Workshops and small firms that build carriers, sprayers and inspection robots for farms and building sites need a driven base to build on. Most can make a deck and fit a controller, but not running gear. They order from a catalogue a bare electric chassis on two rubber tracks, which steers by driving the tracks at different speeds. Battery, controller, stop button and deck are their own.

It works outdoors in mud, rain and gravel, on soft soil and on concrete yards. Stones get caught inside the tracks. Full drive in either direction must not throw a track. When the supply is cut, the loaded machine must stay where it is, also on a slope. Owners look after the tracks themselves, far from a workshop.

The maker is a small builder of farm machinery. No single piece can carry costly hard tooling, and two fitters do all the assembly.

| Target | Value |
|---|---|
| Yearly volume | 300 |
| Payload | 300 kg, half on the front and half on the rear of the frame |
| Supply and rated drive power | 48 V DC, 2.4 kW in total, for 20 minutes at a time |
| Speed on the level, loaded | at least 2.5 km/h |
| Slope, loaded | climb 15°, hold 20° without power |
| Turning | on the spot, loaded, on dry concrete, in short spells |
| Mean ground pressure, loaded | at most 15 kPa |
| Clearance over the middle 500 mm between the tracks | at least 140 mm |
| Length, width, height without loose leads | at most 1,650 x 1,150 x 450 mm |
| Mass | at most 280 kg |
| Track tensioning and changing | hand tools only |
| Works cost | about 2,500 euros |

# The design

## What the ground asks of the drive

I estimate the chassis at 225 kg, so the loaded machine is 525 kg, or 5,150 N.

- **Climbing 15°.** Gravity takes 1,333 N, and rolling at 5% of the weight takes 249 N. That is 791 N per track.
- **Turning on the spot.** With friction 0.8 and 1,064 mm of track on the ground, scrubbing takes 0.8 x 5,150 x 1.064 / 4 = 1,096 N m. Over 806 mm between track centres that is 1,360 N per track, and about 1,490 N with rolling.
- **Payload.** Each crossmember carries 1,472 N at its middle.

A seven-tooth sprocket on a 72 mm pitch moves the track 504 mm a turn, at a cord radius of 80.2 mm. Climbing then takes 63 N m at each sprocket, and turning about 120 N m.

## Track width and rollers

A stock track 180 wide gives 5,150 / (2 x 180 x 1,064) = 13.4 kPa. A 150 track would give 16.1 kPa and miss the limit. Sprocket and idler are raised clear of the ground, so the track rises at both ends.

| Choice | Taken | Rejected, and why |
|---|---|---|
| Bottom rollers | one fixed at each beam end, four between them in two rocking bogies | six fixed: a stone under a middle roller can put half the machine, 2.6 kN, on it; a bogie shares that between two |
| Reduction | worm box, 30:1 | 20:1 gives about 60 N m rated, no margin for the climb; 40:1 gives 2.3 km/h, too slow |
| Gearbox type | worm box in our own iron castings | bought planetary drive: wastes less power, but strains the cost aim |
| Track tension | screw with a recoil spring | rigid screw: a trapped stone has nowhere to go |

A bogie swings 13.1° each way, which lifts one roller by 26 mm and drops the other by 22. All twelve bottom rollers are one casting, 130 across. Their treads run outside the track's guide teeth, about 2 mm clear of them.

## Torque from motor to sprocket

Each motor gives 3.8 N m at its rated 3,000 rpm, and 11.2 N m peak. With an efficiency of 0.78, the sprocket gets 3.8 x 30 x 0.78 = 89 N m rated and 262 N m peak. Climbing stays within the rating. Turning exceeds it, so it is for about a minute at a time.

The worm does not lock. On 20°, 5,150 x sin 20° / 2 x 0.0802 = 71 N m reaches each sprocket, or 2.4 N m at the motor if friction gives no help. A spring-applied brake of 4 N m on the motor's tail holds that whenever the current is off.

The motor lies along the chassis above the frame, which leaves the ground between the tracks clear.

## Keeping the track's pull off the gearbox's bearings

At peak torque the two runs pull the sprocket with 5.7 kN. It overhangs its bearing by 60.5 mm, on a bearing span of 55.6 mm. The outer bearing therefore carries 5.7 x 116.1 / 55.6 = 11.9 kN.

A separate output housing takes this load, with a spherical roller bearing 22206 at the sprocket and a double-row 3206 inside. The 22206 follows the shaft as it bends. The 30 mm shaft sees 344 N m, or 130 MPa in bending and 156 with the torque, and an estimated 280 MPa when a stone jams the track, so it is 42CrMo4. Fatigue at its collar and keyways has yet to be worked out. The housing's pilot enters the gearbox's seal bore and puts all four bearings on one axis. Both outer rings float, because the gearbox locates the shaft.

## A recoil sized against full drive

In reverse at peak torque, both runs at the idler carry 1.5 + 262 / 80.2 = 4.77 kN. With a new track, their angles put 1.64 times that on the slide, or 7.8 kN. If the spring yielded there, the track would slacken and could jump.

A stack of 82 disc springs, nested in pairs, is fitted at 187 mm from 209.1 free: 22.1 x 359 = 7.9 kN. It then gives 11.7 mm, or 19 mm of track length, before a shoulder stops it. I estimate 11.4 kN on the slide there.

A worn track lets the idler up to 20 mm forward, where the angles put 1.70 times the runs' 4.77 kN on the slide, or 8.1 kN. The spring yields a little there, but the slack run still keeps 7.9 / 1.70 - 262 / 80.2 = 1.4 kN of its 1.5, so the track stays taut. A tighter stack would leave less recoil for stones.

The stack is caged on an M16 tension screw. One 24 mm spanner moves the idler 50 back or 20 forward.

## Frame

Two channels bent from 4 mm plate carry the rollers. Two 80 x 40 x 4 tubes join them, flush with the beam tops. Under the payload, the worst section of the rear tube is at its deck slots: 736 N x 375 mm = 276 N m, about 32 MPa. At full drive the worst place is beside the gearbox, where I estimate 100 MPa, and 170 when a stone jams the track. Bulkheads stand in the beams in line with the tube walls. Each gearbox hangs between two 10 mm plates welded to the rear tube.

## Materials and processes at 300 a year

| Pieces | Material | Process, and what it asks |
|---|---|---|
| Beams | S355 | laser and brake; too long to tumble, so their edges are routed |
| Crossmembers, guide and slide tubes | S355 | sawn stock section; crossmembers also slotted and drilled |
| Frame plates | S235; fork back S355 | laser, tumbled; flat outlines, corners clipped where a weld or bend is in the way |
| Bogie plates | S355 | laser; bush seats reamed |
| Rollers, idlers, gear housing and cover | cast iron | sand cast with draft, then turned or milled |
| Sprocket, output housing | ductile iron | sand cast, turned |
| Axles, pins, bolts, screws | C45 | turned, zinc-plated |
| Motor flange, end shield, input flange | A356 | sand cast, turned |
| Motor body | 6063-T6 | finned extrusion, sawn and bored |
| Cowl | PA6-GF30 | moulded in a simple two-plate tool; screw holes drilled |

The cost aim decides for sand casting and laser-cut plate over forgings and pressings. It also decides for one casting shared by idlers and carrier rollers. We buy the tracks, bearings, seals, disc stacks, brakes, stators and rotors. Worm and wheel come as a matched set.

## Leads

One 10 mm cable leaves each motor through a gland. It carries three phase leads with ring lugs, and a nine-way plug for the Hall board, winding thermistor and brake. The brake supply sits behind the buyer's contactor, so the stop button also applies the brakes.

## Building and looking after it

1. Weld the frame in a jig and coat it as one.
2. Press bearings and seals into the wheels. Bolt in the fixed rollers, and pin the bogies on.
3. Press each spring stack down in its guide and pin the screw head. Then draw in the slides, and bolt in the idlers and the carrier rollers, which hold up the tracks' upper runs.
4. Lower the gearboxes between their plates. Bolt the output side first, then fill the inner gap with a shim of 0.5 to 2.5 mm, so that welding error does not strain the housing.
5. Fit sprockets and motors. Lever the tracks on with the idlers drawn back, and tension them.

With the machine jacked up, a track change repeats only the slackening, levering and tensioning.

## Check against the brief

| Target | Verdict |
|---|---|
| Volume 300 | the processes suit it; not shown until the two fitters' hours per machine and the price of the cowl's mould and the body's extrusion die are known |
| Payload 300 kg | static strength met: 32 MPa at the rear tube's slots, and an estimated 170 beside the gearbox when a stone jams the track, against a yield of 355 (plates 235); fatigue of the welds there is to be worked out |
| 48 V, 2.4 kW for 20 min | rating met; heating to be tested, I expect 30 min |
| 2.5 km/h | met: 100 rpm x 504 mm = 3.0 km/h |
| Climb 15° | met: 63 of 89 N m |
| Hold 20° | met with dry brakes: 2.4 of 4 N m |
| Turn on the spot | met on torque, 120 of 262 N m peak; heating to be tested |
| 15 kPa | met: 13.4 |
| Clearance 140 mm | met: 163 under the tabs of the gearbox shims |
| Size | met: 1,496 (1,516 with the idler forward) x 1,033 x about 405 mm, width over the bogie nuts, of 1,650 x 1,150 x 450 |
| 280 kg | estimated 225, perhaps up to 246; to be weighed |
| Full drive must not throw a track | not shown: spring 7.9 against 7.8 kN, but DIN 2093 lets the discs be 7.5% weak; at 8.1, with the idler 20 mm forward, it yields a little but the slack run keeps 1.4 kN; full reverse is to be tested in both positions |
| Hand tools only | tensioning met; track change to be tested |
| Mud, rain, gravel | wheels and gearboxes are sealed; not shown for the brakes, behind the cowls' open grilles: their shielding must be settled and their hold tested wet |
| 2,500 euros | not costed; castings, laser-cut plate and stock tracks serve it, but quotes and labour must be added up before release |

Weak spots, which stay open:

- With a new track, the recoil spring leaves about 1% over peak reverse pull, before friction helps. With the idler 20 mm forward on a worn track it falls about 2% short, which costs the slack run about 0.1 kN of its tension. A longer stack, fitted tighter, has to be worked out.
- With the recoil at its stop, the idler's two 6204 bearings carry an estimated 12.7 kN against 13.1 static. That load must be calculated; if it stands, the hubs need 6304 bearings, 15.6 kN a pair.
- The fork back then reaches an estimated 260 MPa, hence S355; that stress must be calculated too.
- The bogie nuts stand 23 mm outside the track edges and can catch on posts; a guard for them has yet to be drawn.
- The motors rise about 200 mm above the crossmembers, so a wide deck needs risers; buyers are still to be asked whether that suits them.
- The worm turns 22% of the motor's power into heat, 264 W at the rating; the oil's temperature after 20 minutes must be calculated.

design.py (build123d, millimetres) builds the pieces and their assembly, and ends with product, the parts list, where each made piece names the folder of its shop programs. Its other words: bodies: what moves as one, the first standing still; joins: how the copies of a body hold; joints: a tree, each at 0 in the pose drawn; stops: copies that meet at the end of a range; couples: gears, screws, belts and cables; followers: pushed along until they touch; rolls: how it runs on the floor; springs: their two ends; cables: drawn only; order: each copy with the way it comes from, and how far; show: about six seconds of the product at work; along: threaded on before the wire is fixed; carries: the load of its use; yearly: how many are made in a year; spec: the ratings, loads, sizes and flows of such a product; drives: what moves each axis; tools: tool points with their payload. Part 1 of 4:

FILE: design.py
"""Electric rubber-track chassis: two tracks on a welded frame, each driven by a brushless motor through a worm gearbox."""

from math import asin, atan2, cos, degrees, dist, hypot, pi, radians, sin, sqrt, tan

from build123d import *


SIDES = {"left": -1, "right": 1}
CORNERS = ((-1, -1), (1, -1), (1, 1), (-1, 1))
DRAFT = 1.0
EDGE_BREAK = 0.4  # on cut edges that a hand meets

# ---------------------------------------------------------------- track, 180 x 72 x 45
TRACK_X = 403
TRACK_W, PITCH, LINKS = 180, 72, 45
CARCASS, CARCASS_EDGE, ROLLER_PATH_W = 19.5, 8, 116
LUG_H, LUG_DRAFT, LUG_STAGGER = 16, 15, 10
LUG = [(18, -25), (33, -25), (33, -11), (52, -3), (84, -23), (84, -1), (52, 19), (33, 11), (33, 25), (18, 25)]
SIPE_FIRST, SIPE_PITCH, SIPES, SIPE_W = 22, 4, 16, 1
RIDGE_FOOT, RIDGE_TOP, RIDGE_H = 21, 15, 7
POCKET_W, POCKET_WALL, POCKET_ROOF, CORE_BAR_D = 22, 17.5, (12, 24), 18  # a pocket for a sprocket's tooth lies between each two drive bars
WINDOW = (12, 14)  # the thin roofs of the pockets on the sprocket stand open
GUIDE_H, GUIDE_ROOT, GUIDE_TOP = 29, (14, 35), (19, 31)  # guide teeth
GUIDE_ROOT_L, GUIDE_TOP_L = 34, 16

# ---------------------------------------------------------------- wheels
WHEEL_R = 65
SPROCKET_TEETH, SPROCKET_Z, SPROCKET_ANGLE = 7, 255, 18
CORD_R = SPROCKET_TEETH * PITCH / (2 * pi)
ROLLER_SINK = 0.5  # the weight presses the rollers into the rubber
ROLLER_Z = WHEEL_R + CARCASS + LUG_H - ROLLER_SINK
FIXED_YS = (96, 1160)
BOGIE_YS, BOGIE_HALF, PIVOT_Z = (422, 846), 106, 174
BOGIE_SWING = 13.1  # until the spacers of the rising roller meet the beam
CARRIER_Y, CARRIER_Z = 652, 266
IDLER_Z = 254
B6204, B6202, B3206, B6009, B32007 = (20, 47, 14), (15, 35, 11), (30, 62, 23.8), (45, 75, 16), (35, 62, 18)
B22206 = (30, 62, 25)  # sealed spherical roller bearing, which takes the track's pull and follows the overhung shaft as it bends
WHEEL_CORE_D, WHEEL_SEAT_D = 41, B6204[1] - 0.018  # the outer rings turn under load, and are pressed in
LAND_D, LAND_LEAD = 32, 8  # bore and lead-in of the waist in each wheel's core, which keeps the sleeve in line for the axle
ROLLER_LAND_L, IDLER_LAND_L = 54, 16  # the roller's runs from web to web, so that its tube has one even wall and feeds from both ends
SEAT_RELIEF = 0.1  # a flat ram presses on both rings until the inner ones meet the sleeve, so that no force goes through the balls
WHEEL_SEAL = (28, 47, 7)  # it keeps mud off the bearing, and its lip holds the spacer until the axle is in
ROLLER_HALF, ROLLER_TREAD, ROLLER_SEAT, ROLLER_HUB = 54, 17, 36, 58
IDLER_HALF, IDLER_SEAT, IDLER_TUBE_R = 48, 25, 30
AXLE_D, AXLE_THREAD, AXLE_IN_NUT, AXLE_FLATS = 19.98, 16, 17.5, 17
WASHER_T, SPRING_WASHER_T, THIN_NUT_T = 3, 3.5, 8
PIPE_D, PIPE_BORE = 26.9, 20.5  # 3/4 inch pipe
SHORT_SPACER, LONG_SPACER, SPACER_BORE, SPACER_EDGE = 11, 17, 20.2, 1
IDLER_BOLT_HEAD, IDLER_BOLT_TIP = (30, 12.5), 84
PIN_D, PIN_HALF, SPLIT_PIN_D = 19.95, 95, 4
BUSH_BORE, BUSH_D, BUSH_L, BUSH_FLANGE_D, BUSH_FLANGE = 20.03, 23, 11.5, 30, 1.5  # ISO 3547
EAR_R = 24

# ---------------------------------------------------------------- frame
THIN, PLATE, THICK = 4, 8, 10
DECK_Z = 207
BEAM_W, BEAM_LOW_Z, BEAM_REAR_Y, BEAM_FRONT_Y, BEAM_BEND_R = 130, 140, 80, 1176, 5
BEAM_HOLE_D, CUT_PLAY = 20.5, 0.5
BULKHEAD_H, BULKHEAD_SNIPE = 23, 7  # leaves 15 over the rollers for gravel
CARRIER_SLOT, CARRIER_SLOT_X = (15, 84), 42  # one under each tread
CROSS_W, CROSS_H, CROSS_R = 80, 40, 6
CROSS_WALL = 4
CROSS_L = 2 * TRACK_X - BEAM_W
REAR_CROSS_Y, FRONT_CROSS_Y = 151, 1128
SLOT_W, SLOT_L, SLOT_PAIR, FRONT_SLOTS_X = 5, 22, 55, 200
CROSS_DRAIN_D, CROSS_DRAIN_INSET = 8, 20  # under each end of a crossmember, for the water that its slots let in
GUSSET_LONG, GUSSET_SHORT, GUSSET_Z = 75, 50, 194
FORK_GAP = 2 * (IDLER_SEAT + B6204[2] + SHORT_SPACER)
BRACKET_FOOT = 64
GUIDE_TUBE, GUIDE_WALL, SLIDE_TUBE, SLIDE_WALL = 60, 4.8, 50, 4  # 0.4 of play; both tubes' seams are scraped, and the slide is masked and greased
GUIDE_YS, CHEEK_YS = (925, 1150), (1005, 1125)
RIB_FOOT, RIB_H = 26, 44
SADDLE_W, SADDLE_Y = 36, 1138
SLIDE_TAIL_Y, SLIDE_NUT_D, SLIDE_NUT_L, SLIDE_NUT_THREAD, SLIDE_NUT_BORE = 995, 28, 30, 16, 18
TENSION_THREAD, TENSION_PITCH, SLIDE_BACK, SLIDE_FORWARD = 16, 2, 50, 20
TENSION_ENDS, TENSION_SHANK_D, TENSION_COLLAR, SCREW_HEAD, HEAD_PIN = (-28, 281), 20, (27, 4), (24, 15), (6, 24)
SPINDLE_RELIEF = (13, 5)  # DIN 76-B, so that the nut runs up to the collar
# The recoil spring is a greased stack of disc springs, nested in pairs and caged on the tension screw. It holds the idler out against
# the drive's peak pull in reverse, and gives way only to a stone or a rocking bogie
SPRING_D, SPRING_BORE, DISC_T, DISC_H, DISC_PAIRS = 40, 20.4, 2, 3.1, 41
SPRING_FREE = DISC_PAIRS * (DISC_H + DISC_T)
SPRING_FITTED, SPRING_RATE, RECOIL = 187, 359, 11.7  # the rate is the mean from free to fitted
SPRING_SEAT = (20.2, 35, 1)  # hardened thrust washer AS 2035
CUP_D, CUP_BORE, CUP_HOLE_D, CUP_L, CUP_FLOOR, CUP_EDGE = 45, 40.4, 16.2, 17, 2, 0.5
THRUST_HOLE_D = 17
GEAR_X = 197
PLATE_REAR, PLATE_TOP, PLATE_LOW, PLATE_TAIL = -96, 70, -86, -8
PLATE_SLOPE_YS, PLATE_HOLE_D = (35, 115), 56
SHIM_T, SHIM_D, SHIM_BORE = 1.5, 136, 80  # picked from 0.5 to 2.5, to fill the gap that welding leaves between the plates
SHIM_TAB = (24, 92)  # its width, and its reach downward

# ---------------------------------------------------------------- gearbox, size 075, 30 to 1
CENTRES, MODULE, WHEEL_TEETH, WORM_D, BACKLASH = 75, 4, 30, 32, 0.4  # gearing
WORM_LEAD = pi * MODULE
WORM_HALF, WORM_SHOULDER, WORM_END, WORM_SOCKET = 32, 58, 112, 34
WORM_WHEEL_HALF, WORM_WHEEL_FACE, WORM_WHEEL_BORE = 25, 26, 50
BOX_REAR, BOX_FRONT, BOX_LOW, BOX_TOP = -86, 82, -86, 119
FOOT_HALF, FOOT_T, FOOT_HOLE_D = 56, 10, 11
FOOT_HOLE_X, FOOT_HOLE_Y, FOOT_HOLE_ZS = 45, 60, (93, -60)
BOX_STOCK = 3
BOX_FACE, COVER_SEAT, CASE_HALF, DRUM_R, CHAMBER_HALF, CHAMBER_R = 60, 42, 48, 77, 28, 66
TUNNEL_D, COVER_BORE, FLANGE_D = 54, 130, 140
FLANGE_PCD, FLANGE_BOLTS, FLANGE_TAP = 115, 8, 16
COVER_PCD, COVER_FLANGE, COVER_TAP = 142, 7, 11
CAP_T, CIRCLIP_T, CIRCLIP_GROOVE_D = 7, 2, 65
WORM_SHIM_T = 0.5  # picked from 0.1 to 1, to leave the taper bearings 0.05 of end play
# Both are gauged before the hub's bearings go on: the wheel's washer is made up to centre the wheel under the worm, and the shim on
# the cover's side is picked from 0.1 to 0.7 to leave this end play
HUB_SHIM_T, HUB_END_PLAY = 0.25, 0.05
WORM_ASIDE = (0, 1.7, 6.3)  # without its bearings the worm moves so far, and lets the wheel's throat pass
FILLER_Y, FILLER_THREAD, DRAIN_THREAD = 32, 16, 12
PLUG_L, PLUG_WASHER_T = 14, 1.5
RATING_PLATE, RATING_Y = (37, 27, 0.8), 63
OUTPUT_SEAL, OUTPUT_SEAL_AT, INPUT_SEAL = (45, 62, 8), 46, (35, 52, 7)
SEAL_GRIP, LIP_GRIP = 0.12, 0.3  # on the radius: the 0.8 of rubber round a seal's steel cup in its bore, and its lip on the shaft
INPUT_SCREW_R, INPUT_SCREW_ANGLES, INPUT_SCREW_SEAT, INPUT_TAP = 41, (-33, 33, 147, 213), 24, 13
INPUT_L, INPUT_PLATE, INPUT_SPIGOT = 40, 12, 6
HOLLOW_HALF, SHAFT_D = 59, 30
KEY_8, KEY_14, KEY_6 = (8, 7, 4), (14, 9, 5.5), (6, 6, 3.5)  # DIN 6885: width, height, depth in the shaft
HUB_KEY_L, SPROCKET_KEY_L, WHEEL_KEY_L, MOTOR_KEY_L = 80, 45, 45, 22

# ---------------------------------------------------------------- output, measured outward from the gearbox's middle
HOUSING_AT, HOUSING_L, HOUSING_FLANGE = BOX_FACE + THICK, 96, 10
OUTPUT_BEARING_AT, SPROCKET_SLEEVE_AT = 78, 158
SPROCKET_BEARING_AT = SPROCKET_SLEEVE_AT - B22206[2]
OUTPUT_FLOAT = 1  # each way: the gearbox's bearings locate the shaft, and these outer rings slide in their bore
SLEEVE_L, SLEEVE_D = OUTPUT_BEARING_AT - HOLLOW_HALF, 38
SPROCKET_AT = TRACK_X - GEAR_X
SPROCKET_HUB = (SPROCKET_SLEEVE_AT + SLEEVE_L - SPROCKET_AT, 22)
SPROCKET_T, SPROCKET_TIP_R, SPROCKET_HUB_R, SEAT_R, FLANK_ANGLE = 20, 81, 27, 11, 35
SHAFT_ENDS = (2 - HOLLOW_HALF, SPROCKET_AT + SPROCKET_HUB[1] - 2)
END_WASHER_D, END_WASHER_T, END_TAP = 40, 8, 24

# ---------------------------------------------------------------- motor, measured forward from its mounting face
MOTOR_Y = BOX_FRONT + INPUT_L
SQUARE, SQUARE_R, MOTOR_PLATE = 124, 12, 10
MOTOR_SPIGOT_D, MOTOR_PCD, STUD_SLOT = 95, 130, 9
BODY_L, BODY_R, BODY_BORE, FIN_R, FINS = 114, 55, 98, 65, 48
TIE_R, TIE_ANGLES, TIE_BOSS_R, TIE_TAP = 59, (-55, 55, 125, 235), 6, 15
STATOR_D, STATOR_BORE, STACK_AT, STACK_L, SLOTS, POLES = 100, 59, 31, 52, 18, 16
STATOR_SHRINK = 0.09  # the body is heated to take the stack, and still grips it at 95 C
STATOR_ANGLE, STATOR_SCREW, STATOR_NOTCH = TIE_ANGLES[2], (5, 16), 2  # a set screw in the stack's notch times it and takes its torque
ROTOR_D, ROTOR_BORE, ROTOR_PRESS = 58, 22, 0.05
MOTOR_SHAFT_D, MOTOR_SHAFT_L, MOTOR_TAIL = 19, 40, 158.5
FRONT_BEARING_AT, REAR_BEARING_AT = 4, 118
WAVE_WASHER, WAVE_ROOM, WAVE_FREE = (28, 34.5, 0.4), 2, 3  # bore, diameter and strip; its height as fitted, and free
SHIELD_AT, SHIELD_L = MOTOR_PLATE + BODY_L, 10
GLAND_ANGLE, GLAND_AT, GLAND_R, VENT_ANGLE = 32, 112, 58, 8
COWL_AT, COWL_L, COWL_R, COWL_WALL, COWL_CORNER = 122, 40, 66, 2, 10
COWL_SCREW_AT, COWL_SCREW_ANGLES = 129, (-30, 90, 210)
GLAND_NOTCH = [(14, 0), (8, 7, 4)]
GRILLE_RINGS, GRILLE_W, GRILLE_SPOKES = (18, 27, 36, 45), 5, 6
BOARD_AT, BOARD_D, BOARD_BORE, BOARD_T, BOARD_SCREW_R = 114, 80, 37, 1.6, 33  # underside
MAGNET_RING_AT, MAGNET_RING, HALL_R, HALL_SOCKET_R = 103, (18, 52, 6), 22.5, 33
BRAKE_D, BRAKE_BORE, BRAKE_L, BRAKE_PCD, BRAKE_HUB, BRAKE_LEAD_R = 83, 47, 17, 76, (25, 12), 42  # under the cowl
BRAKE_AT = SHIELD_AT + SHIELD_L
TAIL_AT = BRAKE_AT + 1
FAN_AT = TAIL_AT + BRAKE_HUB[1]
CABLE_D, LEAD_D, LUG_EYE, TIE_BORE = 10, 3.2, 11, 25

# ---------------------------------------------------------------- ratings
VOLTS, MOTOR_WATTS, MOTOR_RPM, MOTOR_NM, MOTOR_PEAK_NM, GEAR_EFFICIENCY = 48, 1200, 3000, 3.8, 11.2, 0.78
BRAKE_NM, BRAKE_WATTS = 4, 15
PAYLOAD_KG, TRACK_TENSION = 300, 1500


def polar(r, angle):
    return r * cos(radians(angle)), r * sin(radians(angle))


def outline(points, plane=Plane.XY):
    """A sketch through points (u, v) or (u, v, corner radius)."""
    with BuildSketch() as sketch:
        with BuildLine():
            Polyline([p[:2] for p in points], close=True)
        make_face()
        for p in points:
            if len(p) == 3:
                fillet(sketch.vertices().sort_by_distance((*p[:2], 0))[0], p[2])
    face = sketch.face()
    return plane * (face if face.normal_at().Z > 0 else -face)


def section(points):
    """The half section (r, z) of a round piece."""
    return outline(points, Plane.XZ)


def both_halves(half):
    return half + [(p[0], -p[1], *p[2:]) for p in reversed(half)]


def mirrored(half):
    return half + [(-p[0], *p[1:]) for p in reversed(half)]


def ring(bore, d, length, edge=0.0):
    with BuildPart() as part:
        with BuildSketch():
            Circle(d / 2)
            Circle(bore / 2, mode=Mode.SUBTRACT)
        extrude(amount=length)
        if edge:
            chamfer(part.edges().filter_by(GeomType.CIRCLE).filter_by(lambda e: e.radius > d / 2 - 0.01), edge)
    return part.part


def keyseat(key, length, d, z, way=1):
    """The room of a round-ended key in a shaft along z, on its +x side."""
    with BuildPart() as part:
        with BuildSketch(Plane((way * (d / 2 - key[2]), 0, z), x_dir=(0, 0, 1), z_dir=(way, 0, 0))):
            SlotOverall(length, key[0])
        extrude(amount=key[1])
    return part.part


def keyway_reach(key, d):
    return d / 2 - key[2] + key[1] + 0.3


def keyway(key, d, z0, z1):
    """The broached keyway of a hub along z, on its +x side."""
    return Solid.make_box(keyway_reach(key, d), key[0], z1 - z0, Plane((0, -key[0] / 2, z0)))


def tap_hole(at, way, d, pitch, depth):
    """A blind tapped hole: the thread at its major diameter, then the core hole with the drill's point."""
    core, floor = (d - pitch) / 2, depth + 2 * pitch
    with BuildPart() as part:
        revolve(section([(0, 0), (d / 2, 0), (d / 2, depth), (core, depth), (core, floor), (0, floor + core * tan(radians(20)))]), Axis.Z)
    return Plane(at, z_dir=way) * part.part


def rod(at, way, d, length):
    return Solid.make_cylinder(d / 2, length, Plane(at, z_dir=way))


# ================================================================ track
def wheel_centres(idler_y):
    return [(0, SPROCKET_Z), (CARRIER_Y, CARRIER_Z - ROLLER_SINK), (idler_y, IDLER_Z), (FIXED_YS[1], ROLLER_Z + ROLLER_SINK), (FIXED_YS[0], ROLLER_Z + ROLLER_SINK)]


def taut_idler_y():
    """Where the idler stands when the track's cords are taut."""
    y = FIXED_YS[1]
    for _ in range(30):
        centres = wheel_centres(y)
        y += (LINKS * PITCH - 2 * pi * CORD_R - sum(map(dist, centres, centres[1:] + centres[:1]))) / 2
    return y


IDLER_Y = taut_idler_y()


def track_runs():
    """For each wheel: its centre, the heading and length of the run that leaves it, and the wrap on the next wheel."""
    centres = wheel_centres(IDLER_Y)
    pairs = list(zip(centres, centres[1:] + centres[:1]))
    headings = [atan2(b[1] - a[1], b[0] - a[0]) for a, b in pairs]
    return [(a, h, dist(a, b), (h - after) % (2 * pi)) for (a, b), h, after in zip(pairs, headings, headings[1:] + headings[:1])]


def on_track(s):
    """The track's inner face at s along the cords from the sprocket's top: x across, y along, z outward."""
    s %= LINKS * PITCH
    for (y, z), heading, length, wrap in track_runs():
        run = min(s, length)
        y, z, turn = y + run * cos(heading), z + run * sin(heading), (s - run) / CORD_R
        if turn <= wrap:
            out = Vector(0, -sin(heading - turn), cos(heading - turn))
            return Plane(Vector(0, y, z) + out * WHEEL_R, x_dir=(1, 0, 0), z_dir=out)
        s -= length + wrap * CORD_R


def link_places(shift=0):
    first = (radians(SPROCKET_ANGLE) + track_runs()[0][1]) * CORD_R + PITCH / 2 + shift
    return [on_track(first + k * PITCH).location for k in range(LINKS)]


def tread_lug():
    with BuildPart() as lug:
        with BuildSketch(Plane.XY.offset(CARCASS - 3)):
            add(outline(LUG))
            offset(amount=(LUG_H + 3) * tan(radians(LUG_DRAFT)), kind=Kind.INTERSECTION)
        with BuildSketch(Plane.XY.offset(CARCASS + LUG_H)):
            add(outline(LUG))
        loft(ruled=True)
        extrude(lug.faces().sort_by(Axis.Z)[0], amount=CARCASS_EDGE / 2)
        with BuildSketch(Plane.XZ):
            with Locations([(SIPE_FIRST + k * SIPE_PITCH, CARCASS + LUG_H) for k in range(SIPES)]):
                Rectangle(SIPE_W, SIPE_W, rotation=45)
        extrude(amount=PITCH, both=True, mode=Mode.SUBTRACT)
    return lug.part


def track_core():
    """What stands out of the rubber of one forged core: two guide teeth, and the drive bar between them on its web of rubber."""
    with BuildPart() as core:
        for z, (inside, outside), length in ((3, GUIDE_ROOT, GUIDE_ROOT_L), (-GUIDE_H, GUIDE_TOP, GUIDE_TOP_L)):
            with BuildSketch(Plane.XY.offset(z)):
                with Locations(((inside + outside) / 2, 0)):
                    Rectangle(outside - inside, length)
        loft(ruled=True)
        mirror(about=Plane.YZ)
        with Locations((0, 0, CORE_BAR_D / 2 + 0.05)):
            Cylinder(CORE_BAR_D / 2, POCKET_W + 10, rotation=(0, 90, 0))
        web = [(POCKET_W / 2 + 1, CORE_BAR_D / 2), (POCKET_W / 2 + 1, POCKET_WALL + 0.5), (POCKET_ROOF[0] / 2 + 0.5, POCKET_ROOF[1] + 0.5)]
        extrude(outline(mirrored(web), Plane.XZ), amount=CORE_BAR_D / 2 - 1, both=True)
    return core.part


def make_track():
    half = [(POCKET_ROOF[0] / 2, POCKET_ROOF[1]), (POCKET_W / 2, POCKET_WALL), (POCKET_W / 2, 0), (ROLLER_PATH_W / 2, 0), (TRACK_W / 2, CARCASS - CARCASS_EDGE), (TRACK_W / 2, CARCASS),
            (RIDGE_FOOT / 2, CARCASS), (RIDGE_TOP / 2, CARCASS + RIDGE_H)]
    carcass = outline(mirrored(half), Plane.XZ)
    lug, core, runs, s = tread_lug(), track_core(), [], 0
    for _, heading, length, wrap in track_runs():
        start, end = on_track(s), on_track(s + length)
        runs.append(Solid.extrude(start.location * carcass, start.y_dir * length))
        runs.append(Solid.revolve(end.location * carcass, degrees(wrap), Axis(end.origin - end.z_dir * WHEEL_R, (-1, 0, 0))))
        s += length + wrap * CORD_R
    lugs = [place * Rot(0, 0, turn) * lug for shift, turn in ((LUG_STAGGER, 0), (-LUG_STAGGER, 180)) for place in link_places(shift)]
    floor = Solid.make_box(2 * TRACK_W, 2 * IDLER_Y, LUG_H, Plane((-TRACK_W, -IDLER_Y / 2, -LUG_H)))
    with BuildPart() as track:
        add(runs)
        add([place * core for place in link_places()])
        add([each - floor if each.bounding_box().min.Z < -0.01 else each for each in lugs])  # the weight flattens the lugs under the end rollers
        with Locations([place * Pos(0, 0, CARCASS + RIDGE_H) for place in link_places(-PITCH / 2) if place.position.Y < WHEEL_R / 2]):
            Box(*WINDOW, 2 * RIDGE_H, mode=Mode.SUBTRACT)
    return track.part


# ================================================================ frame
def beam_flank():
    """A flank of the beam (y, z) under its bend, with an ear for each fixed roller."""
    rear, front = FIXED_YS
    top, foot = DECK_Z - BEAM_BEND_R - THIN, ROLLER_Z - EAR_R
    return [(BEAM_REAR_Y, top), (BEAM_REAR_Y, top - 10), (rear - EAR_R, top - 30, 20), (rear - EAR_R, foot, EAR_R - 1), (rear + 34, foot, EAR_R), (rear + 85, BEAM_LOW_Z, 50),
            (front - 65, BEAM_LOW_Z, 40), (front - 22, foot, 20), (front + EAR_R, foot, EAR_R - 1), (front + EAR_R, top - 30, 20), (BEAM_FRONT_Y, top - 10), (BEAM_FRONT_Y, top)]


BEAM_HOLES = [(y, ROLLER_Z) for y in FIXED_YS] + [(y, PIVOT_Z) for y in BOGIE_YS]


def channel(width, top, depth, wall, radius, plane):
    """The section of a plate bent to a U, open downward."""
    inner = width / 2 - wall
    half = [(width / 2, top, radius + wall), (width / 2, top - depth), (inner, top - depth), (inner, top - wall, radius)]
    return outline(mirrored(half), plane)


def make_track_beam():
    with BuildPart() as beam:
        extrude(channel(BEAM_W, DECK_Z, 2 * THIN + BEAM_BEND_R, THIN, BEAM_BEND_R, Plane.XZ.offset(-BEAM_FRONT_Y)), amount=BEAM_FRONT_Y - BEAM_REAR_Y)
        for x in (-BEAM_W / 2, BEAM_W / 2 - THIN):
            extrude(outline(beam_flank(), Plane.YZ.offset(x)), amount=THIN)
        with BuildSketch(Plane.YZ):
            with Locations(BEAM_HOLES):
                Circle(BEAM_HOLE_D / 2)
        extrude(amount=BEAM_W, both=True, mode=Mode.SUBTRACT)
        with BuildSketch(Plane.XY.offset(DECK_Z)):
            with Locations((-CARRIER_SLOT_X, CARRIER_Y), (CARRIER_SLOT_X, CARRIER_Y)):
                RectangleRounded(*CARRIER_SLOT, THIN)
        extrude(amount=-THIN, mode=Mode.SUBTRACT)
    return beam.part


def box_tube(w, h, wall, radius, length):
    """A hollow section along x, about its middle."""
    with BuildPart() as tube:
        with BuildSketch(Plane.YZ):
            RectangleRounded(w, h, radius)
            RectangleRounded(w - 2 * wall, h - 2 * wall, radius - wall, mode=Mode.SUBTRACT)
        extrude(amount=length / 2, both=True)
    return tube.part


REAR_SLOTS = [-SLOT_PAIR / 2, SLOT_PAIR / 2]
FRONT_SLOTS = [side * FRONT_SLOTS_X + x for side in (-1, 1) for x in REAR_SLOTS]
CROSS_DRAINS = [side * (CROSS_L / 2 - CROSS_DRAIN_INSET) for side in (-1, 1)]


def crossmember(slots):
    with BuildPart() as tube:
        add(box_tube(CROSS_W, CROSS_H, CROSS_WALL, CROSS_R, CROSS_L))
        with BuildSketch():
            with Locations([(x, 0) for x in slots]):
                SlotOverall(SLOT_L, SLOT_W, rotation=90)
        extrude(amount=CROSS_H, mode=Mode.SUBTRACT)
        with BuildSketch():
            with Locations([(x, 0) for x in CROSS_DRAINS]):
                Circle(CROSS_DRAIN_D / 2)
        extrude(amount=-CROSS_H, mode=Mode.SUBTRACT)
    return tube.part


def make_rear_crossmember():
    return crossmember(REAR_SLOTS)


def make_front_crossmember():
    return crossmember(FRONT_SLOTS)


def plate(points, thickness, holes=()):
    with BuildPart() as part:
        extrude(outline(points), amount=thickness)
        for x, y, d in holes:
            with Locations((x, y, thickness)):
                Hole(d / 2)
    return part.part


def triangle(a, b, snipe):
    return [(snipe, 0), (a, 0), (a, 3), (3, b), (0, b), (0, snipe)]


GUSSET = triangle(GUSSET_LONG, GUSSET_SHORT, 8)
GUIDE_RIB = triangle(RIB_FOOT, RIB_H, 6)
FLANGE_HOLES = [polar(FLANGE_PCD / 2, k * 360 / FLANGE_BOLTS) for k in range(FLANGE_BOLTS)]
CROSS_EDGES = (REAR_CROSS_Y - CROSS_W / 2, REAR_CROSS_Y + CROSS_W / 2)
GEARBOX_PLATE = [(PLATE_REAR, PLATE_LOW, 5), (CROSS_EDGES[0], PLATE_LOW), (CROSS_EDGES[0], DECK_Z - SPROCKET_Z, 3), (CROSS_EDGES[1], DECK_Z - SPROCKET_Z), (CROSS_EDGES[1], PLATE_TAIL, 5),
                 (PLATE_SLOPE_YS[1], PLATE_TAIL, 15), (PLATE_SLOPE_YS[0], PLATE_TOP, 40), (PLATE_REAR, PLATE_TOP, 10)]
PLATE_SCREW_HOLES = [(x, y, 9) for x, y in FLANGE_HOLES]
CARRIER_BRACKET = [(-BRACKET_FOOT / 2, DECK_Z - CARRIER_Z), (BRACKET_FOOT / 2, DECK_Z - CARRIER_Z), (EAR_R, EAR_R, EAR_R - 4), (-EAR_R, EAR_R, EAR_R - 4)]
AXLE_HOLE = [(0, 0, BEAM_HOLE_D)]
BULKHEAD_HALF = (BEAM_W - CUT_PLAY) / 2 - THIN
BULKHEAD = both_halves([(0, BULKHEAD_HALF - BULKHEAD_SNIPE), (-BULKHEAD_SNIPE, BULKHEAD_HALF), (-BULKHEAD_H, BULKHEAD_HALF, 2)])
SHIM_HOLES = [(0, 0, SHIM_BORE)] + [(x, y, 10) for x, y in FLANGE_HOLES]
GUIDE_CHEEK = [(0, 0), (CHEEK_YS[1] - CHEEK_YS[0], 0), (CHEEK_YS[1] - CHEEK_YS[0], IDLER_Z - DECK_Z, 2), (0, IDLER_Z - DECK_Z, 2)]
GUIDE_SADDLE = both_halves([(0, SADDLE_W / 2, 2), (IDLER_Z - GUIDE_TUBE / 2 - DECK_Z, SADDLE_W / 2, 2)])


def square(side, radius):
    return [(x * side / 2, y * side / 2, radius) for x, y in CORNERS]


THRUST_PLATE, THRUST_HOLE = square(GUIDE_TUBE - 4, 7), [(0, 0, THRUST_HOLE_D)]
BOGIE_DROP = ROLLER_Z - PIVOT_Z
BOGIE_HALF_OUTLINE = [(BOGIE_HALF - 25, BOGIE_DROP - 22, 14), (BOGIE_HALF + 24, BOGIE_DROP - 22, 20), (BOGIE_HALF + 24, BOGIE_DROP + 16, 24)]
BOGIE_PLATE = BOGIE_HALF_OUTLINE + [(0, 32, 40)] + [(-x, y, r) for x, y, r in reversed(BOGIE_HALF_OUTLINE)] + [(-45, BOGIE_DROP + 22, 55), (45, BOGIE_DROP + 22, 55)]


def axle_slot():
    """The hole that takes a bogie axle's flats."""
    with BuildSketch() as slot:
        Circle(BEAM_HOLE_D / 2)
        Rectangle(AXLE_FLATS + CUT_PLAY, 2 * BEAM_HOLE_D, mode=Mode.INTERSECT)
    return slot.sketch


def make_gusset():
    return plate(GUSSET, THIN)


def make_bulkhead():
    """It stands across the beam in line with a crossmember's wall, and keeps the channel square."""
    return plate(BULKHEAD, PLATE)


def make_gearbox_shim():
    with BuildPart() as shim:
        with BuildSketch():
            Circle(SHIM_D / 2)
            RectangleRounded(SHIM_TAB[1], SHIM_TAB[0], 4, align=(Align.MAX, Align.CENTER))
        extrude(amount=SHIM_T)
        for x, y, d in SHIM_HOLES:
            with Locations((x, y, SHIM_T)):
                Hole(d / 2)
    return shim.part


def make_guide_rib():
    return plate(GUIDE_RIB, THIN)


def make_gearbox_plate():
    return plate(GEARBOX_PLATE, THICK, [(0, 0, PLATE_HOLE_D)] + PLATE_SCREW_HOLES)


def make_output_plate():
    # The output housing's pilot passes through the large hole
    return plate(GEARBOX_PLATE, THICK, [(0, 0, OUTPUT_SEAL[1] + 2 * CUT_PLAY)] + PLATE_SCREW_HOLES)


def make_carrier_bracket():
    return plate(CARRIER_BRACKET, PLATE, AXLE_HOLE)


def make_guide_cheek():
    return plate(GUIDE_CHEEK, THIN)


def make_guide_saddle():
    """It props the guide's floor at its mouth, where the track pulls the slide down."""
    return plate(GUIDE_SADDLE, PLATE)


def make_thrust_plate():
    return plate(THRUST_PLATE, PLATE, THRUST_HOLE)


def make_bogie_plate():
    with BuildPart() as bogie:
        add(plate(BOGIE_PLATE, PLATE, [(0, 0, BUSH_D)]))
        for x in (-BOGIE_HALF, BOGIE_HALF):
            extrude(Pos(x, BOGIE_DROP) * axle_slot(), amount=PLATE, mode=Mode.SUBTRACT)
    return bogie.part


GUIDE_L, GUIDE_TUBE_R, SLIDE_TUBE_R = GUIDE_YS[1] - GUIDE_YS[0], 2 * GUIDE_WALL, 2 * SLIDE_WALL
FORK_Y = GUIDE_YS[1] + SLIDE_BACK
SLIDE_L = FORK_Y - SLIDE_TAIL_Y
FORK_REACH, FORK_OUT = IDLER_Y - FORK_Y - THICK, FORK_GAP / 2 + PLATE
FORK_BACK = [(x * GUIDE_TUBE / 2, y * (FORK_OUT + 6), 3) for x, y in CORNERS]
SPINDLE_HOLE = [(0, 0, SLIDE_NUT_BORE)]  # the screw's tip passes when the slide is drawn back
FORK_LEG = [(-FORK_REACH, -EAR_R), (EAR_R, -EAR_R, EAR_R - 4), (EAR_R, EAR_R, EAR_R - 4), (-FORK_REACH, EAR_R)]


def make_guide_tube():
    return box_tube(GUIDE_TUBE, GUIDE_TUBE, GUIDE_WALL, GUIDE_TUBE_R, GUIDE_L)


def make_slide_tube():
    return box_tube(SLIDE_TUBE, SLIDE_TUBE, SLIDE_WALL, SLIDE_TUBE_R, SLIDE_L)


def make_fork_back():
    return plate(FORK_BACK, THICK, SPINDLE_HOLE)


def make_fork_leg():
    return plate(FORK_LEG, PLATE, AXLE_HOLE)


# ================================================================ running gear
def turned(points):
    with BuildPart() as part:
        revolve(section(points), Axis.Z)
    return part.part


def bearing_seat(shoulder, face):
    r = WHEEL_SEAT_D / 2
    return [(WHEEL_CORE_D / 2, shoulder - SEAT_RELIEF), (r, shoulder - SEAT_RELIEF), (r, face - 0.5), (r + 0.5, face)]


ROLLER_FLANK = ROLLER_HALF - ROLLER_TREAD
ROLLER_DISH = [(30.5, ROLLER_HUB), (31.5, 43, 3), (56, 43, 3), (57.5, ROLLER_HALF)]
ROLLER_WAIST = [(WHEEL_R, ROLLER_FLANK), (33, ROLLER_FLANK - 1, 4), (25.5, 28, 10)]
IDLER_WAIST = [(WHEEL_R, ROLLER_FLANK), (IDLER_TUBE_R, ROLLER_FLANK - 1, 4)]
ROLLER_LAND, IDLER_LAND = ([(LAND_D / 2, length / 2), (WHEEL_CORE_D / 2, length / 2 + LAND_LEAD)] for length in (ROLLER_LAND_L, IDLER_LAND_L))


def tread_edge(half):
    return [(WHEEL_R - 1, half), (WHEEL_R, half - 1)]


def make_roller():
    return turned(both_halves(ROLLER_LAND + bearing_seat(ROLLER_SEAT, ROLLER_HUB) + ROLLER_DISH + tread_edge(ROLLER_HALF) + ROLLER_WAIST))


def make_idler():
    """A spool like the roller: its two treads run on the track's roller path, outside the guide teeth."""
    return turned(both_halves(IDLER_LAND + bearing_seat(IDLER_SEAT, IDLER_HALF) + tread_edge(IDLER_HALF) + IDLER_WAIST))


BOGIE_AT = ROLLER_SEAT + B6204[2] + LONG_SPACER  # leaves 0.5 of play between each bush and the beam
BUSH_AT = BOGIE_AT - BUSH_FLANGE
ROLLER_AXLE_BODY, BOGIE_AXLE_BODY = BEAM_W / 2 - 0.5, BOGIE_AT + PLATE - 0.5
ROLLER_NUTS_AT, BOGIE_NUTS_AT = BEAM_W / 2 + WASHER_T + THIN_NUT_T, BOGIE_AT + PLATE + WASHER_T
ROLLER_AXLE_HALF, BOGIE_AXLE_HALF = (nuts + SPRING_WASHER_T + AXLE_IN_NUT for nuts in (ROLLER_NUTS_AT, BOGIE_NUTS_AT))


def axle_end(body, tip):
    """From the tip inward: chamfer, M16 thread, shoulder with its lead-in."""
    return [(AXLE_THREAD / 2 - 1.5, tip), (AXLE_THREAD / 2, tip - 1.5), (AXLE_THREAD / 2, body), (AXLE_D / 2 - 0.5, body), (AXLE_D / 2, body - 0.5)]


def axle(body, tip):
    with BuildPart() as part:
        revolve(section(both_halves(axle_end(body, tip)[::-1] + [(0, tip)])), Axis.Z)
    return part.part


def make_roller_axle():
    return axle(ROLLER_AXLE_BODY, ROLLER_AXLE_HALF)


FLATS_AT = BOGIE_AT - 0.5


def make_bogie_axle():
    with BuildPart() as part:
        add(axle(BOGIE_AXLE_BODY, BOGIE_AXLE_HALF))
        with Locations([(x * (AXLE_FLATS + 4) / 2, 0, z * (FLATS_AT + PLATE)) for x in (-1, 1) for z in (-1, 1)]):
            Box(4, AXLE_D, 2 * PLATE, mode=Mode.SUBTRACT)
    return part.part


def hexagon_bar(flats, z0, z1):
    with BuildPart() as bar:
        with BuildSketch(Plane.XY.offset(z0)):
            RegularPolygon(flats / 2, 6, major_radius=False)
        extrude(amount=z1 - z0)
    return bar.part


IDLER_BOLT_SEAT, IDLER_BOLT_BODY = -FORK_OUT - WASHER_T, FORK_OUT - 1
IDLER_BOLT_TOP = IDLER_BOLT_SEAT - IDLER_BOLT_HEAD[1]
IDLER_BOLT_CROWN = [(IDLER_BOLT_HEAD[0] / 2 - 0.5, IDLER_BOLT_TOP), (IDLER_BOLT_HEAD[0] / 2 + 3, IDLER_BOLT_TOP + 2)]
IDLER_BOLT_SHANK = axle_end(IDLER_BOLT_BODY, IDLER_BOLT_TIP) + [(AXLE_D / 2, IDLER_BOLT_SEAT)]


def make_idler_bolt():
    """A fitted bolt: its plain shank runs through both bearings and both legs, and only its end is threaded."""
    with BuildPart() as bolt:
        add(hexagon_bar(IDLER_BOLT_HEAD[0], IDLER_BOLT_TOP, IDLER_BOLT_SEAT))
        revolve(section([*IDLER_BOLT_CROWN, (IDLER_BOLT_CROWN[1][0], IDLER_BOLT_TOP)]), Axis.Z, mode=Mode.SUBTRACT)
        revolve(section([(0, IDLER_BOLT_TIP), *IDLER_BOLT_SHANK, (0, IDLER_BOLT_SEAT)]), Axis.Z)
    return bolt.part


SHOULDER_AT, SPRING_SEAT_AT = CUP_FLOOR + RECOIL, CUP_FLOOR + SPRING_FITTED
COLLAR_AT, HEAD_AT = SPRING_SEAT_AT + SPRING_SEAT[2], -PLATE - WASHER_T
HEAD_PIN_AT, TENSION_TAIL_D = HEAD_AT - SCREW_HEAD[1] / 2, TENSION_THREAD - 0.05
SPINDLE_AT = COLLAR_AT + TENSION_COLLAR[1]
SPINDLE_THREAD = (SPINDLE_AT + SPINDLE_RELIEF[1], TENSION_ENDS[1])
TENSION_TAIL = [(TENSION_TAIL_D / 2 - 1, TENSION_ENDS[0]), (TENSION_TAIL_D / 2, TENSION_ENDS[0] + 1), (TENSION_TAIL_D / 2, SHOULDER_AT), (TENSION_SHANK_D / 2 - 0.5, SHOULDER_AT),
                (TENSION_SHANK_D / 2, SHOULDER_AT + 0.5), (TENSION_SHANK_D / 2, COLLAR_AT), (TENSION_COLLAR[0] / 2, COLLAR_AT)]
TENSION_SPINDLE = [(TENSION_COLLAR[0] / 2, SPINDLE_AT), (TENSION_THREAD / 2, SPINDLE_AT), (TENSION_THREAD / 2, TENSION_ENDS[1] - 1.5),
                   (TENSION_THREAD / 2 - 1.5, TENSION_ENDS[1])]
CUP_INSIDE = [(CUP_BORE / 2 + CUP_EDGE, CUP_L), (CUP_BORE / 2, CUP_L - CUP_EDGE), (CUP_BORE / 2, CUP_FLOOR), (CUP_HOLE_D / 2 + CUP_EDGE, CUP_FLOOR), (CUP_HOLE_D / 2, CUP_FLOOR - CUP_EDGE),
              (CUP_HOLE_D / 2, 0)]


def make_tension_screw():
    """It floats in the thrust plate, whose inner face is z = 0. The recoil spring bears on its collar, and the shank's shoulder ends the recoil on the cup's floor."""
    relief = ring(SPINDLE_RELIEF[0], TENSION_COLLAR[0], SPINDLE_RELIEF[1])
    with BuildPart() as screw:
        revolve(section([(0, TENSION_ENDS[0]), *TENSION_TAIL, *TENSION_SPINDLE, (0, TENSION_ENDS[1])]), Axis.Z)
        with Locations((0, 0, SPINDLE_AT)):
            add(relief, mode=Mode.SUBTRACT)
        add(rod((-TENSION_THREAD, 0, HEAD_PIN_AT), (1, 0, 0), HEAD_PIN[0], 2 * TENSION_THREAD), mode=Mode.SUBTRACT)
    return screw.part


def make_spring_cup():
    """It lies on the thrust plate, and centres by their rims the rear discs, which stand over the screw's thin tail."""
    with BuildPart() as cup:
        add(ring(CUP_HOLE_D, CUP_D, CUP_L, CUP_EDGE))
        revolve(section([(0, CUP_L), *CUP_INSIDE, (0, 0)]), Axis.Z, mode=Mode.SUBTRACT)
    return cup.part


def make_screw_head():
    """The spanner's hexagon, pinned on the tension screw's tail while a press holds the spring down."""
    flats, height = SCREW_HEAD
    with BuildPart() as head:
        add(hexagon_bar(flats, 0, height))
        revolve(chamfered_bore(TENSION_THREAD, 0, height), Axis.Z, mode=Mode.SUBTRACT)
        add(rod((0, -flats, height / 2), (0, 1, 0), HEAD_PIN[0], 2 * flats), mode=Mode.SUBTRACT)
    return head.part


def make_slide_nut():
    """A long nut, welded to the fork's back inside the slide; its thread is at z = 0."""
    with BuildPart() as part:
        add(ring(TENSION_THREAD, SLIDE_NUT_D, SLIDE_NUT_L, 0.5))
        revolve(section([(0, SLIDE_NUT_THREAD), (TENSION_THREAD / 2, SLIDE_NUT_THREAD), (SLIDE_NUT_BORE / 2, SLIDE_NUT_THREAD + 0.4), (SLIDE_NUT_BORE / 2, SLIDE_NUT_L), (0, SLIDE_NUT_L)]), Axis.Z, mode=Mode.SUBTRACT)
    return part.part


SPLIT_PIN_AT = BUSH_AT + BUSH_L + WASHER_T + SPLIT_PIN_D / 2 + 0.3


def make_pivot_pin():
    with BuildPart() as pin:
        Cylinder(PIN_D / 2, 2 * PIN_HALF)
        chamfer(pin.edges().filter_by(GeomType.CIRCLE), 1.5)
        with BuildSketch(Plane.YZ):
            with Locations((0, -SPLIT_PIN_AT), (0, SPLIT_PIN_AT)):
                Circle(SPLIT_PIN_D / 2)
        extrude(amount=PIN_D, both=True, mode=Mode.SUBTRACT)
    return pin.part


def make_roller_sleeve():
    return ring(PIPE_BORE, PIPE_D, 2 * ROLLER_SEAT, 0.5)


def make_idler_sleeve():
    return ring(PIPE_BORE, PIPE_D, 2 * IDLER_SEAT, 0.5)


def make_short_spacer():
    return ring(SPACER_BORE, WHEEL_SEAL[0], SHORT_SPACER, SPACER_EDGE)


def make_long_spacer():
    return ring(SPACER_BORE, WHEEL_SEAL[0], LONG_SPACER, SPACER_EDGE)


# ================================================================ output
def sprocket_teeth():
    """A tooth stands on +x; each gap is a round seat for a core's drive bar, with flared flanks."""
    centre = WHEEL_R + SEAT_R
    x, y = centre - SEAT_R * sin(radians(FLANK_ANGLE)), SEAT_R * cos(radians(FLANK_ANGLE))
    far_x, far_y = x + polar(30, FLANK_ANGLE)[0], y + polar(30, FLANK_ANGLE)[1]
    with BuildSketch() as gap:
        with BuildLine():
            ThreePointArc((x, y), (WHEEL_R, 0), (x, -y))
            Polyline((x, -y), (far_x, -far_y), (far_x, far_y), (x, y))
        make_face()
    with BuildSketch() as teeth:
        Circle(SPROCKET_TIP_R, align=Align.CENTER)
        with PolarLocations(0, SPROCKET_TEETH, start_angle=180 / SPROCKET_TEETH):
            add(gap.sketch, mode=Mode.SUBTRACT)
        fillet(teeth.vertices().filter_by(lambda v: hypot(v.X, v.Y) > SPROCKET_TIP_R - 0.1 and abs(v.Y) > 1), 5)
    return teeth.sketch


def sprocket_casting(stock):
    low, high = SPROCKET_HUB[0] - stock, SPROCKET_HUB[1] + stock
    with BuildPart() as casting:
        extrude(sprocket_teeth(), amount=SPROCKET_T / 2, both=True, taper=2 * DRAFT)
        for way in (-1, 1):
            revolve(section([(0, way * SPROCKET_T), (0, way * 5), (54, way * 5, 3), (56, way * SPROCKET_T)]), Axis.Z, mode=Mode.SUBTRACT)
        revolve(section([(0, low), (SPROCKET_HUB_R - 1, low), (SPROCKET_HUB_R, -5, 4), (SPROCKET_HUB_R + 8, -5), (SPROCKET_HUB_R + 8, 5), (SPROCKET_HUB_R, 5, 4), (SPROCKET_HUB_R - 1, high), (0, high)]), Axis.Z)
    return casting.part

def chamfered_bore(d, z0, z1, edge=0.5):
    return section([(0, z0), (d / 2 + edge, z0), (d / 2, z0 + edge), (d / 2, z1 - edge), (d / 2 + edge, z1), (0, z1)])


def make_sprocket():
    with BuildPart() as sprocket:
        add(sprocket_casting(0))
        revolve(chamfered_bore(SHAFT_D, *SPROCKET_HUB), Axis.Z, mode=Mode.SUBTRACT)
        add(keyway(KEY_8, SHAFT_D, *SPROCKET_HUB), mode=Mode.SUBTRACT)
    return sprocket.part


SLIP, PRESS = 0.01, 0.005  # on the radius: a slip fit under size, a bearing seat over size
COLLAR = (OUTPUT_BEARING_AT + B3206[2], SPROCKET_BEARING_AT)
SPROCKET_KEY_AT = SPROCKET_AT + sum(SPROCKET_HUB) / 2 - 1


def drive_shaft_end(tip, collar):
    way, r = (1 if tip > collar else -1), SHAFT_D / 2
    seat = SPROCKET_SLEEVE_AT if way > 0 else OUTPUT_BEARING_AT
    return [(r - 1, tip), (r - SLIP, tip - way), (r - SLIP, seat + way), (r + PRESS, seat), (r + PRESS, collar), (18, collar)]


def make_drive_shaft():
    inner, outer = SHAFT_ENDS
    with BuildPart() as shaft:
        revolve(section([(0, inner)] + drive_shaft_end(inner, COLLAR[0]) + drive_shaft_end(outer, COLLAR[1])[::-1] + [(0, outer)]), Axis.Z)
        add([keyseat(KEY_8, HUB_KEY_L, SHAFT_D, 0), keyseat(KEY_8, SPROCKET_KEY_L, SHAFT_D, SPROCKET_KEY_AT)], mode=Mode.SUBTRACT)
        add([tap_hole((0, 0, inner), (0, 0, 1), 10, 1.5, END_TAP), tap_hole((0, 0, outer), (0, 0, -1), 10, 1.5, END_TAP)], mode=Mode.SUBTRACT)
    return shaft.part


HOUSING_SHOULDER = OUTPUT_BEARING_AT - OUTPUT_FLOAT - HOUSING_AT
HOUSING_GROOVE = SPROCKET_SLEEVE_AT + OUTPUT_FLOAT - HOUSING_AT
HOUSING_THROAT, HOUSING_PILOT, HOUSING_PILOT_D = 50, THICK + 5, OUTPUT_SEAL[1] - 0.04  # the pilot enters the gearbox's seal bore, and so puts all four bearings on one axis
HOUSING_TUBE = [(39.5, HOUSING_FLANGE + 4), (37.5, HOUSING_L)]
HOUSING_RIM = [(FLANGE_D / 2 - EDGE_BREAK, 0), (FLANGE_D / 2, EDGE_BREAK), (FLANGE_D / 2, HOUSING_FLANGE - EDGE_BREAK), (FLANGE_D / 2 - EDGE_BREAK, HOUSING_FLANGE)]


def make_output_housing():
    bore, groove, pilot = B3206[1] / 2, CIRCLIP_GROOVE_D / 2, HOUSING_PILOT_D / 2
    with BuildPart() as housing:
        revolve(section([(HOUSING_THROAT / 2, -HOUSING_PILOT), (pilot - 1, -HOUSING_PILOT), (pilot, 1 - HOUSING_PILOT), (pilot, 0), *HOUSING_RIM, (43.5, HOUSING_FLANGE), *HOUSING_TUBE,
                         (bore + 0.5, HOUSING_L), (bore, HOUSING_L - 0.5), (bore, HOUSING_GROOVE + CIRCLIP_T + 0.15), (groove, HOUSING_GROOVE + CIRCLIP_T + 0.15), (groove, HOUSING_GROOVE),
                         (bore, HOUSING_GROOVE), (bore, HOUSING_SHOULDER), (HOUSING_THROAT / 2, HOUSING_SHOULDER)]), Axis.Z)
        with Locations([(x, y, HOUSING_FLANGE) for x, y in FLANGE_HOLES]):
            Hole(4.5)
    return housing.part


SLEEVE_BORE, HUB_COLLAR_D, END_WASHER_BORE = 30.2, 54, 11


def make_shaft_sleeve():
    return ring(SLEEVE_BORE, SLEEVE_D, SLEEVE_L, 0.5)


def make_end_washer():
    return ring(END_WASHER_BORE, END_WASHER_D, END_WASHER_T, 0.5)


# ================================================================ gearbox
COVER_SCREWS = [polar(COVER_PCD / 2, (k + 0.5) * 360 / FLANGE_BOLTS) for k in range(FLANGE_BOLTS)]
INPUT_SCREWS = [polar(INPUT_SCREW_R, a) for a in INPUT_SCREW_ANGLES]
CASE_REAR, CASE_FRONT, CASE_LOW, CASE_TOP = BOX_REAR + 7, BOX_FRONT - 4, BOX_LOW + 7, BOX_TOP - 6
FEET_YS, REAR_FEET_ZS = (-42, 38), (-40, 70)
WORM_GROOVE = -WORM_SHOULDER - B32007[2] - WORM_SHIM_T
WORM_SEAT, WORM_BOSS_R = WORM_SHOULDER - 3, 43.5
COOLING_RIB = [(-7, -4), (7, -4), (7, -0.2), (4.5, -0.2, 2.5), (2.5, 2, 2), (-2.5, 2, 2), (-4.5, -0.2, 2.5), (-7, -0.2)]
SUMP = [(CASE_REAR + 7, -CHAMBER_R - 1, 8), (CASE_FRONT - 8, -CHAMBER_R - 1, 8), (CASE_FRONT - 8, 30, 8), (CASE_REAR + 7, 30, 8)]
BLEND = [(-3, -3), (5, -3), (5, -0.1), (-0.1, -0.1, 3), (-0.1, 5), (-3, 5)]


def gear_casting():
    """The gear housing as it leaves the sand, without its cores: output axis along x, worm along y above it."""
    rear, front, low, top = BOX_REAR - BOX_STOCK, BOX_FRONT + BOX_STOCK, BOX_LOW - BOX_STOCK, BOX_TOP + BOX_STOCK
    feet = []
    for y, y_end, way in ((rear, FEET_YS[0], 1), (front, FEET_YS[1], -1)):
        for z, z_end, up in ((top, REAR_FEET_ZS[1], -1), (low, REAR_FEET_ZS[0], 1)):
            y_in, z_in = y + way * (FOOT_T + BOX_STOCK), z + up * (FOOT_T + BOX_STOCK)
            feet.append([(y, z), (y_end, z), (y_end, z_in, 2), (y_in, z_in, 4), (y_in, z_end, 2), (y, z_end)])
    with BuildSketch(Plane.YZ) as case:
        Circle(DRUM_R)
        with Locations((CASE_REAR, REAR_FEET_ZS[0] - 2)):
            Rectangle(CASE_FRONT - CASE_REAR, REAR_FEET_ZS[1] - REAR_FEET_ZS[0] + 4, align=Align.MIN)
        with Locations((FEET_YS[0] - 2, CASE_LOW)):
            Rectangle(FEET_YS[1] - FEET_YS[0] + 4, CASE_TOP - CASE_LOW, align=Align.MIN)
    with BuildPart() as box:
        extrude(case.sketch, amount=-CASE_HALF, taper=DRAFT)
        extrude(case.sketch, amount=COVER_SEAT - 2, taper=DRAFT)
        extrude(outline([(rear + 8, low + 8), (front - 8, low + 8), (front - 8, top - 8), (rear + 8, top - 8)], Plane.YZ), amount=37, both=True, taper=DRAFT)
        extrude(outline([(FEET_YS[0] - 2, 98), (FEET_YS[1] + 2, 98), (FEET_YS[1] + 2, CASE_TOP), (FEET_YS[0] - 2, CASE_TOP)], Plane.YZ), amount=CASE_HALF, taper=DRAFT)
        for foot in feet:
            extrude(outline(foot, Plane.YZ), amount=FOOT_HALF, both=True, taper=DRAFT)
        # cooling ribs on the top and the rear wall, and blends where the feet leave the case
        for y in (-33, -11, 11):
            extrude(Plane.YZ * Pos(y, CASE_TOP) * outline(COOLING_RIB), amount=CASE_HALF - 1, both=True, taper=DRAFT)
        for z in (-13, 13):
            extrude(Plane.YZ * Pos(CASE_REAR, z) * Rot(0, 0, 90) * outline(COOLING_RIB), amount=COVER_SEAT - 3, both=True, taper=DRAFT)
        for y, z, turn in ((FEET_YS[0], CASE_TOP, 0), (FEET_YS[1], CASE_TOP, 90), (FEET_YS[0], CASE_LOW, -90), (FEET_YS[1], CASE_LOW, 180), (CASE_REAR, REAR_FEET_ZS[0], 90), (CASE_FRONT, REAR_FEET_ZS[0], 0)):
            extrude(Plane.YZ * Pos(y, z) * Rot(0, 0, turn) * outline(BLEND), amount=COVER_SEAT - 3, both=True, taper=DRAFT)
        # bosses of the side flange, the cover, the worm's bearings, the filler and the drain
        with Locations(Plane.YZ):
            add(turned([(0, -BOX_FACE - 2.5), (FLANGE_D / 2 - 0.5, -BOX_FACE - 2.5), (FLANGE_D / 2, -CASE_HALF, 3), (DRUM_R - 2, -CASE_HALF), (DRUM_R - 2, COVER_SEAT - 5),
                        (DRUM_R - 1, COVER_SEAT - 5), (DRUM_R - 1.2, COVER_SEAT + 2.5), (0, COVER_SEAT + 2.5)]))
        with Locations(Plane((0, 0, CENTRES), z_dir=(0, 1, 0))):
            add(turned([(0, rear - 0.5), (WORM_BOSS_R, rear + 1), (WORM_BOSS_R, -50), (36, -42), (36, 42), (WORM_BOSS_R, 50), (WORM_BOSS_R, CASE_FRONT - 6),
                        (48, CASE_FRONT - 4), (48, front - 1), (0, front + 0.5)]))
        with Locations((0, FILLER_Y, CASE_TOP - 2)):
            add(turned([(0, 0), (16, 0), (15, 10), (0, 10.5)]))
        with Locations(Pos(0, 0, CASE_LOW + 2) * Rot(180, 0, 0)):
            add(turned([(0, 0), (13, 0), (12, 6), (0, 6.5)]))
    return box.part


def gear_core(side_print, cover_print, worm_print, play=0.0):
    """The sand core: the wheel's chamber with its two openings and its sump, and the worm's tunnel. With play, the room that its prints take."""
    seat, throat, mouth = B6009[1] / 2 - 3, OUTPUT_SEAL[1] / 2 - 3 + play, COVER_BORE / 2 - 3 + play
    with BuildPart() as sump:
        extrude(outline(SUMP, Plane.YZ.offset(-CHAMBER_HALF - 1)), amount=2 * CHAMBER_HALF - 3)
        fillet(sump.edges().group_by(Axis.X)[0] + sump.edges().group_by(Axis.X)[-1], 3)
    with BuildPart() as core:
        with Locations(Plane.YZ):
            add(turned([(0, -side_print), (throat - 1, -side_print), (throat, -CHAMBER_HALF - 13), (seat, -CHAMBER_HALF - 13), (seat + 0.5, -CHAMBER_HALF), (seat + 11, -CHAMBER_HALF), (seat + 12, -CHAMBER_HALF - 8, 3),
                        (CHAMBER_R, -CHAMBER_HALF - 8, 5),
                        (CHAMBER_R, CHAMBER_HALF - 6), (mouth, CHAMBER_HALF - 2), (mouth - 1, cover_print), (0, cover_print)]))
        with Locations(Plane((0, 0, CENTRES), z_dir=(0, 1, 0))):
            add(turned(both_halves([(TUNNEL_D / 2 + play, worm_print), (0, worm_print + 1 + play)])))
        extrude(outline([(-35, 48), (31, 48), (31, CASE_TOP - 9, 6), (-35, CASE_TOP - 9, 6)], Plane.YZ.offset(-CHAMBER_HALF - 7.5)), amount=2 * CHAMBER_HALF + 5)
        extrude(outline([(-35, CENTRES + 2, 4), (31, CENTRES + 2, 4), (31, CASE_TOP - 9, 6), (-35, CASE_TOP - 9, 6)], Plane.YZ), amount=COVER_SEAT - 10)
        add(sump.part)
    return core.part


DRAIN_Z = CASE_LOW - 2
FOOT_HOLES = [(x, y) for x in (-FOOT_HOLE_X, FOOT_HOLE_X) for y in (-FOOT_HOLE_Y, FOOT_HOLE_Y)]
REAR_HOLES = [(x, z) for x in (-FOOT_HOLE_X, FOOT_HOLE_X) for z in FOOT_HOLE_ZS]
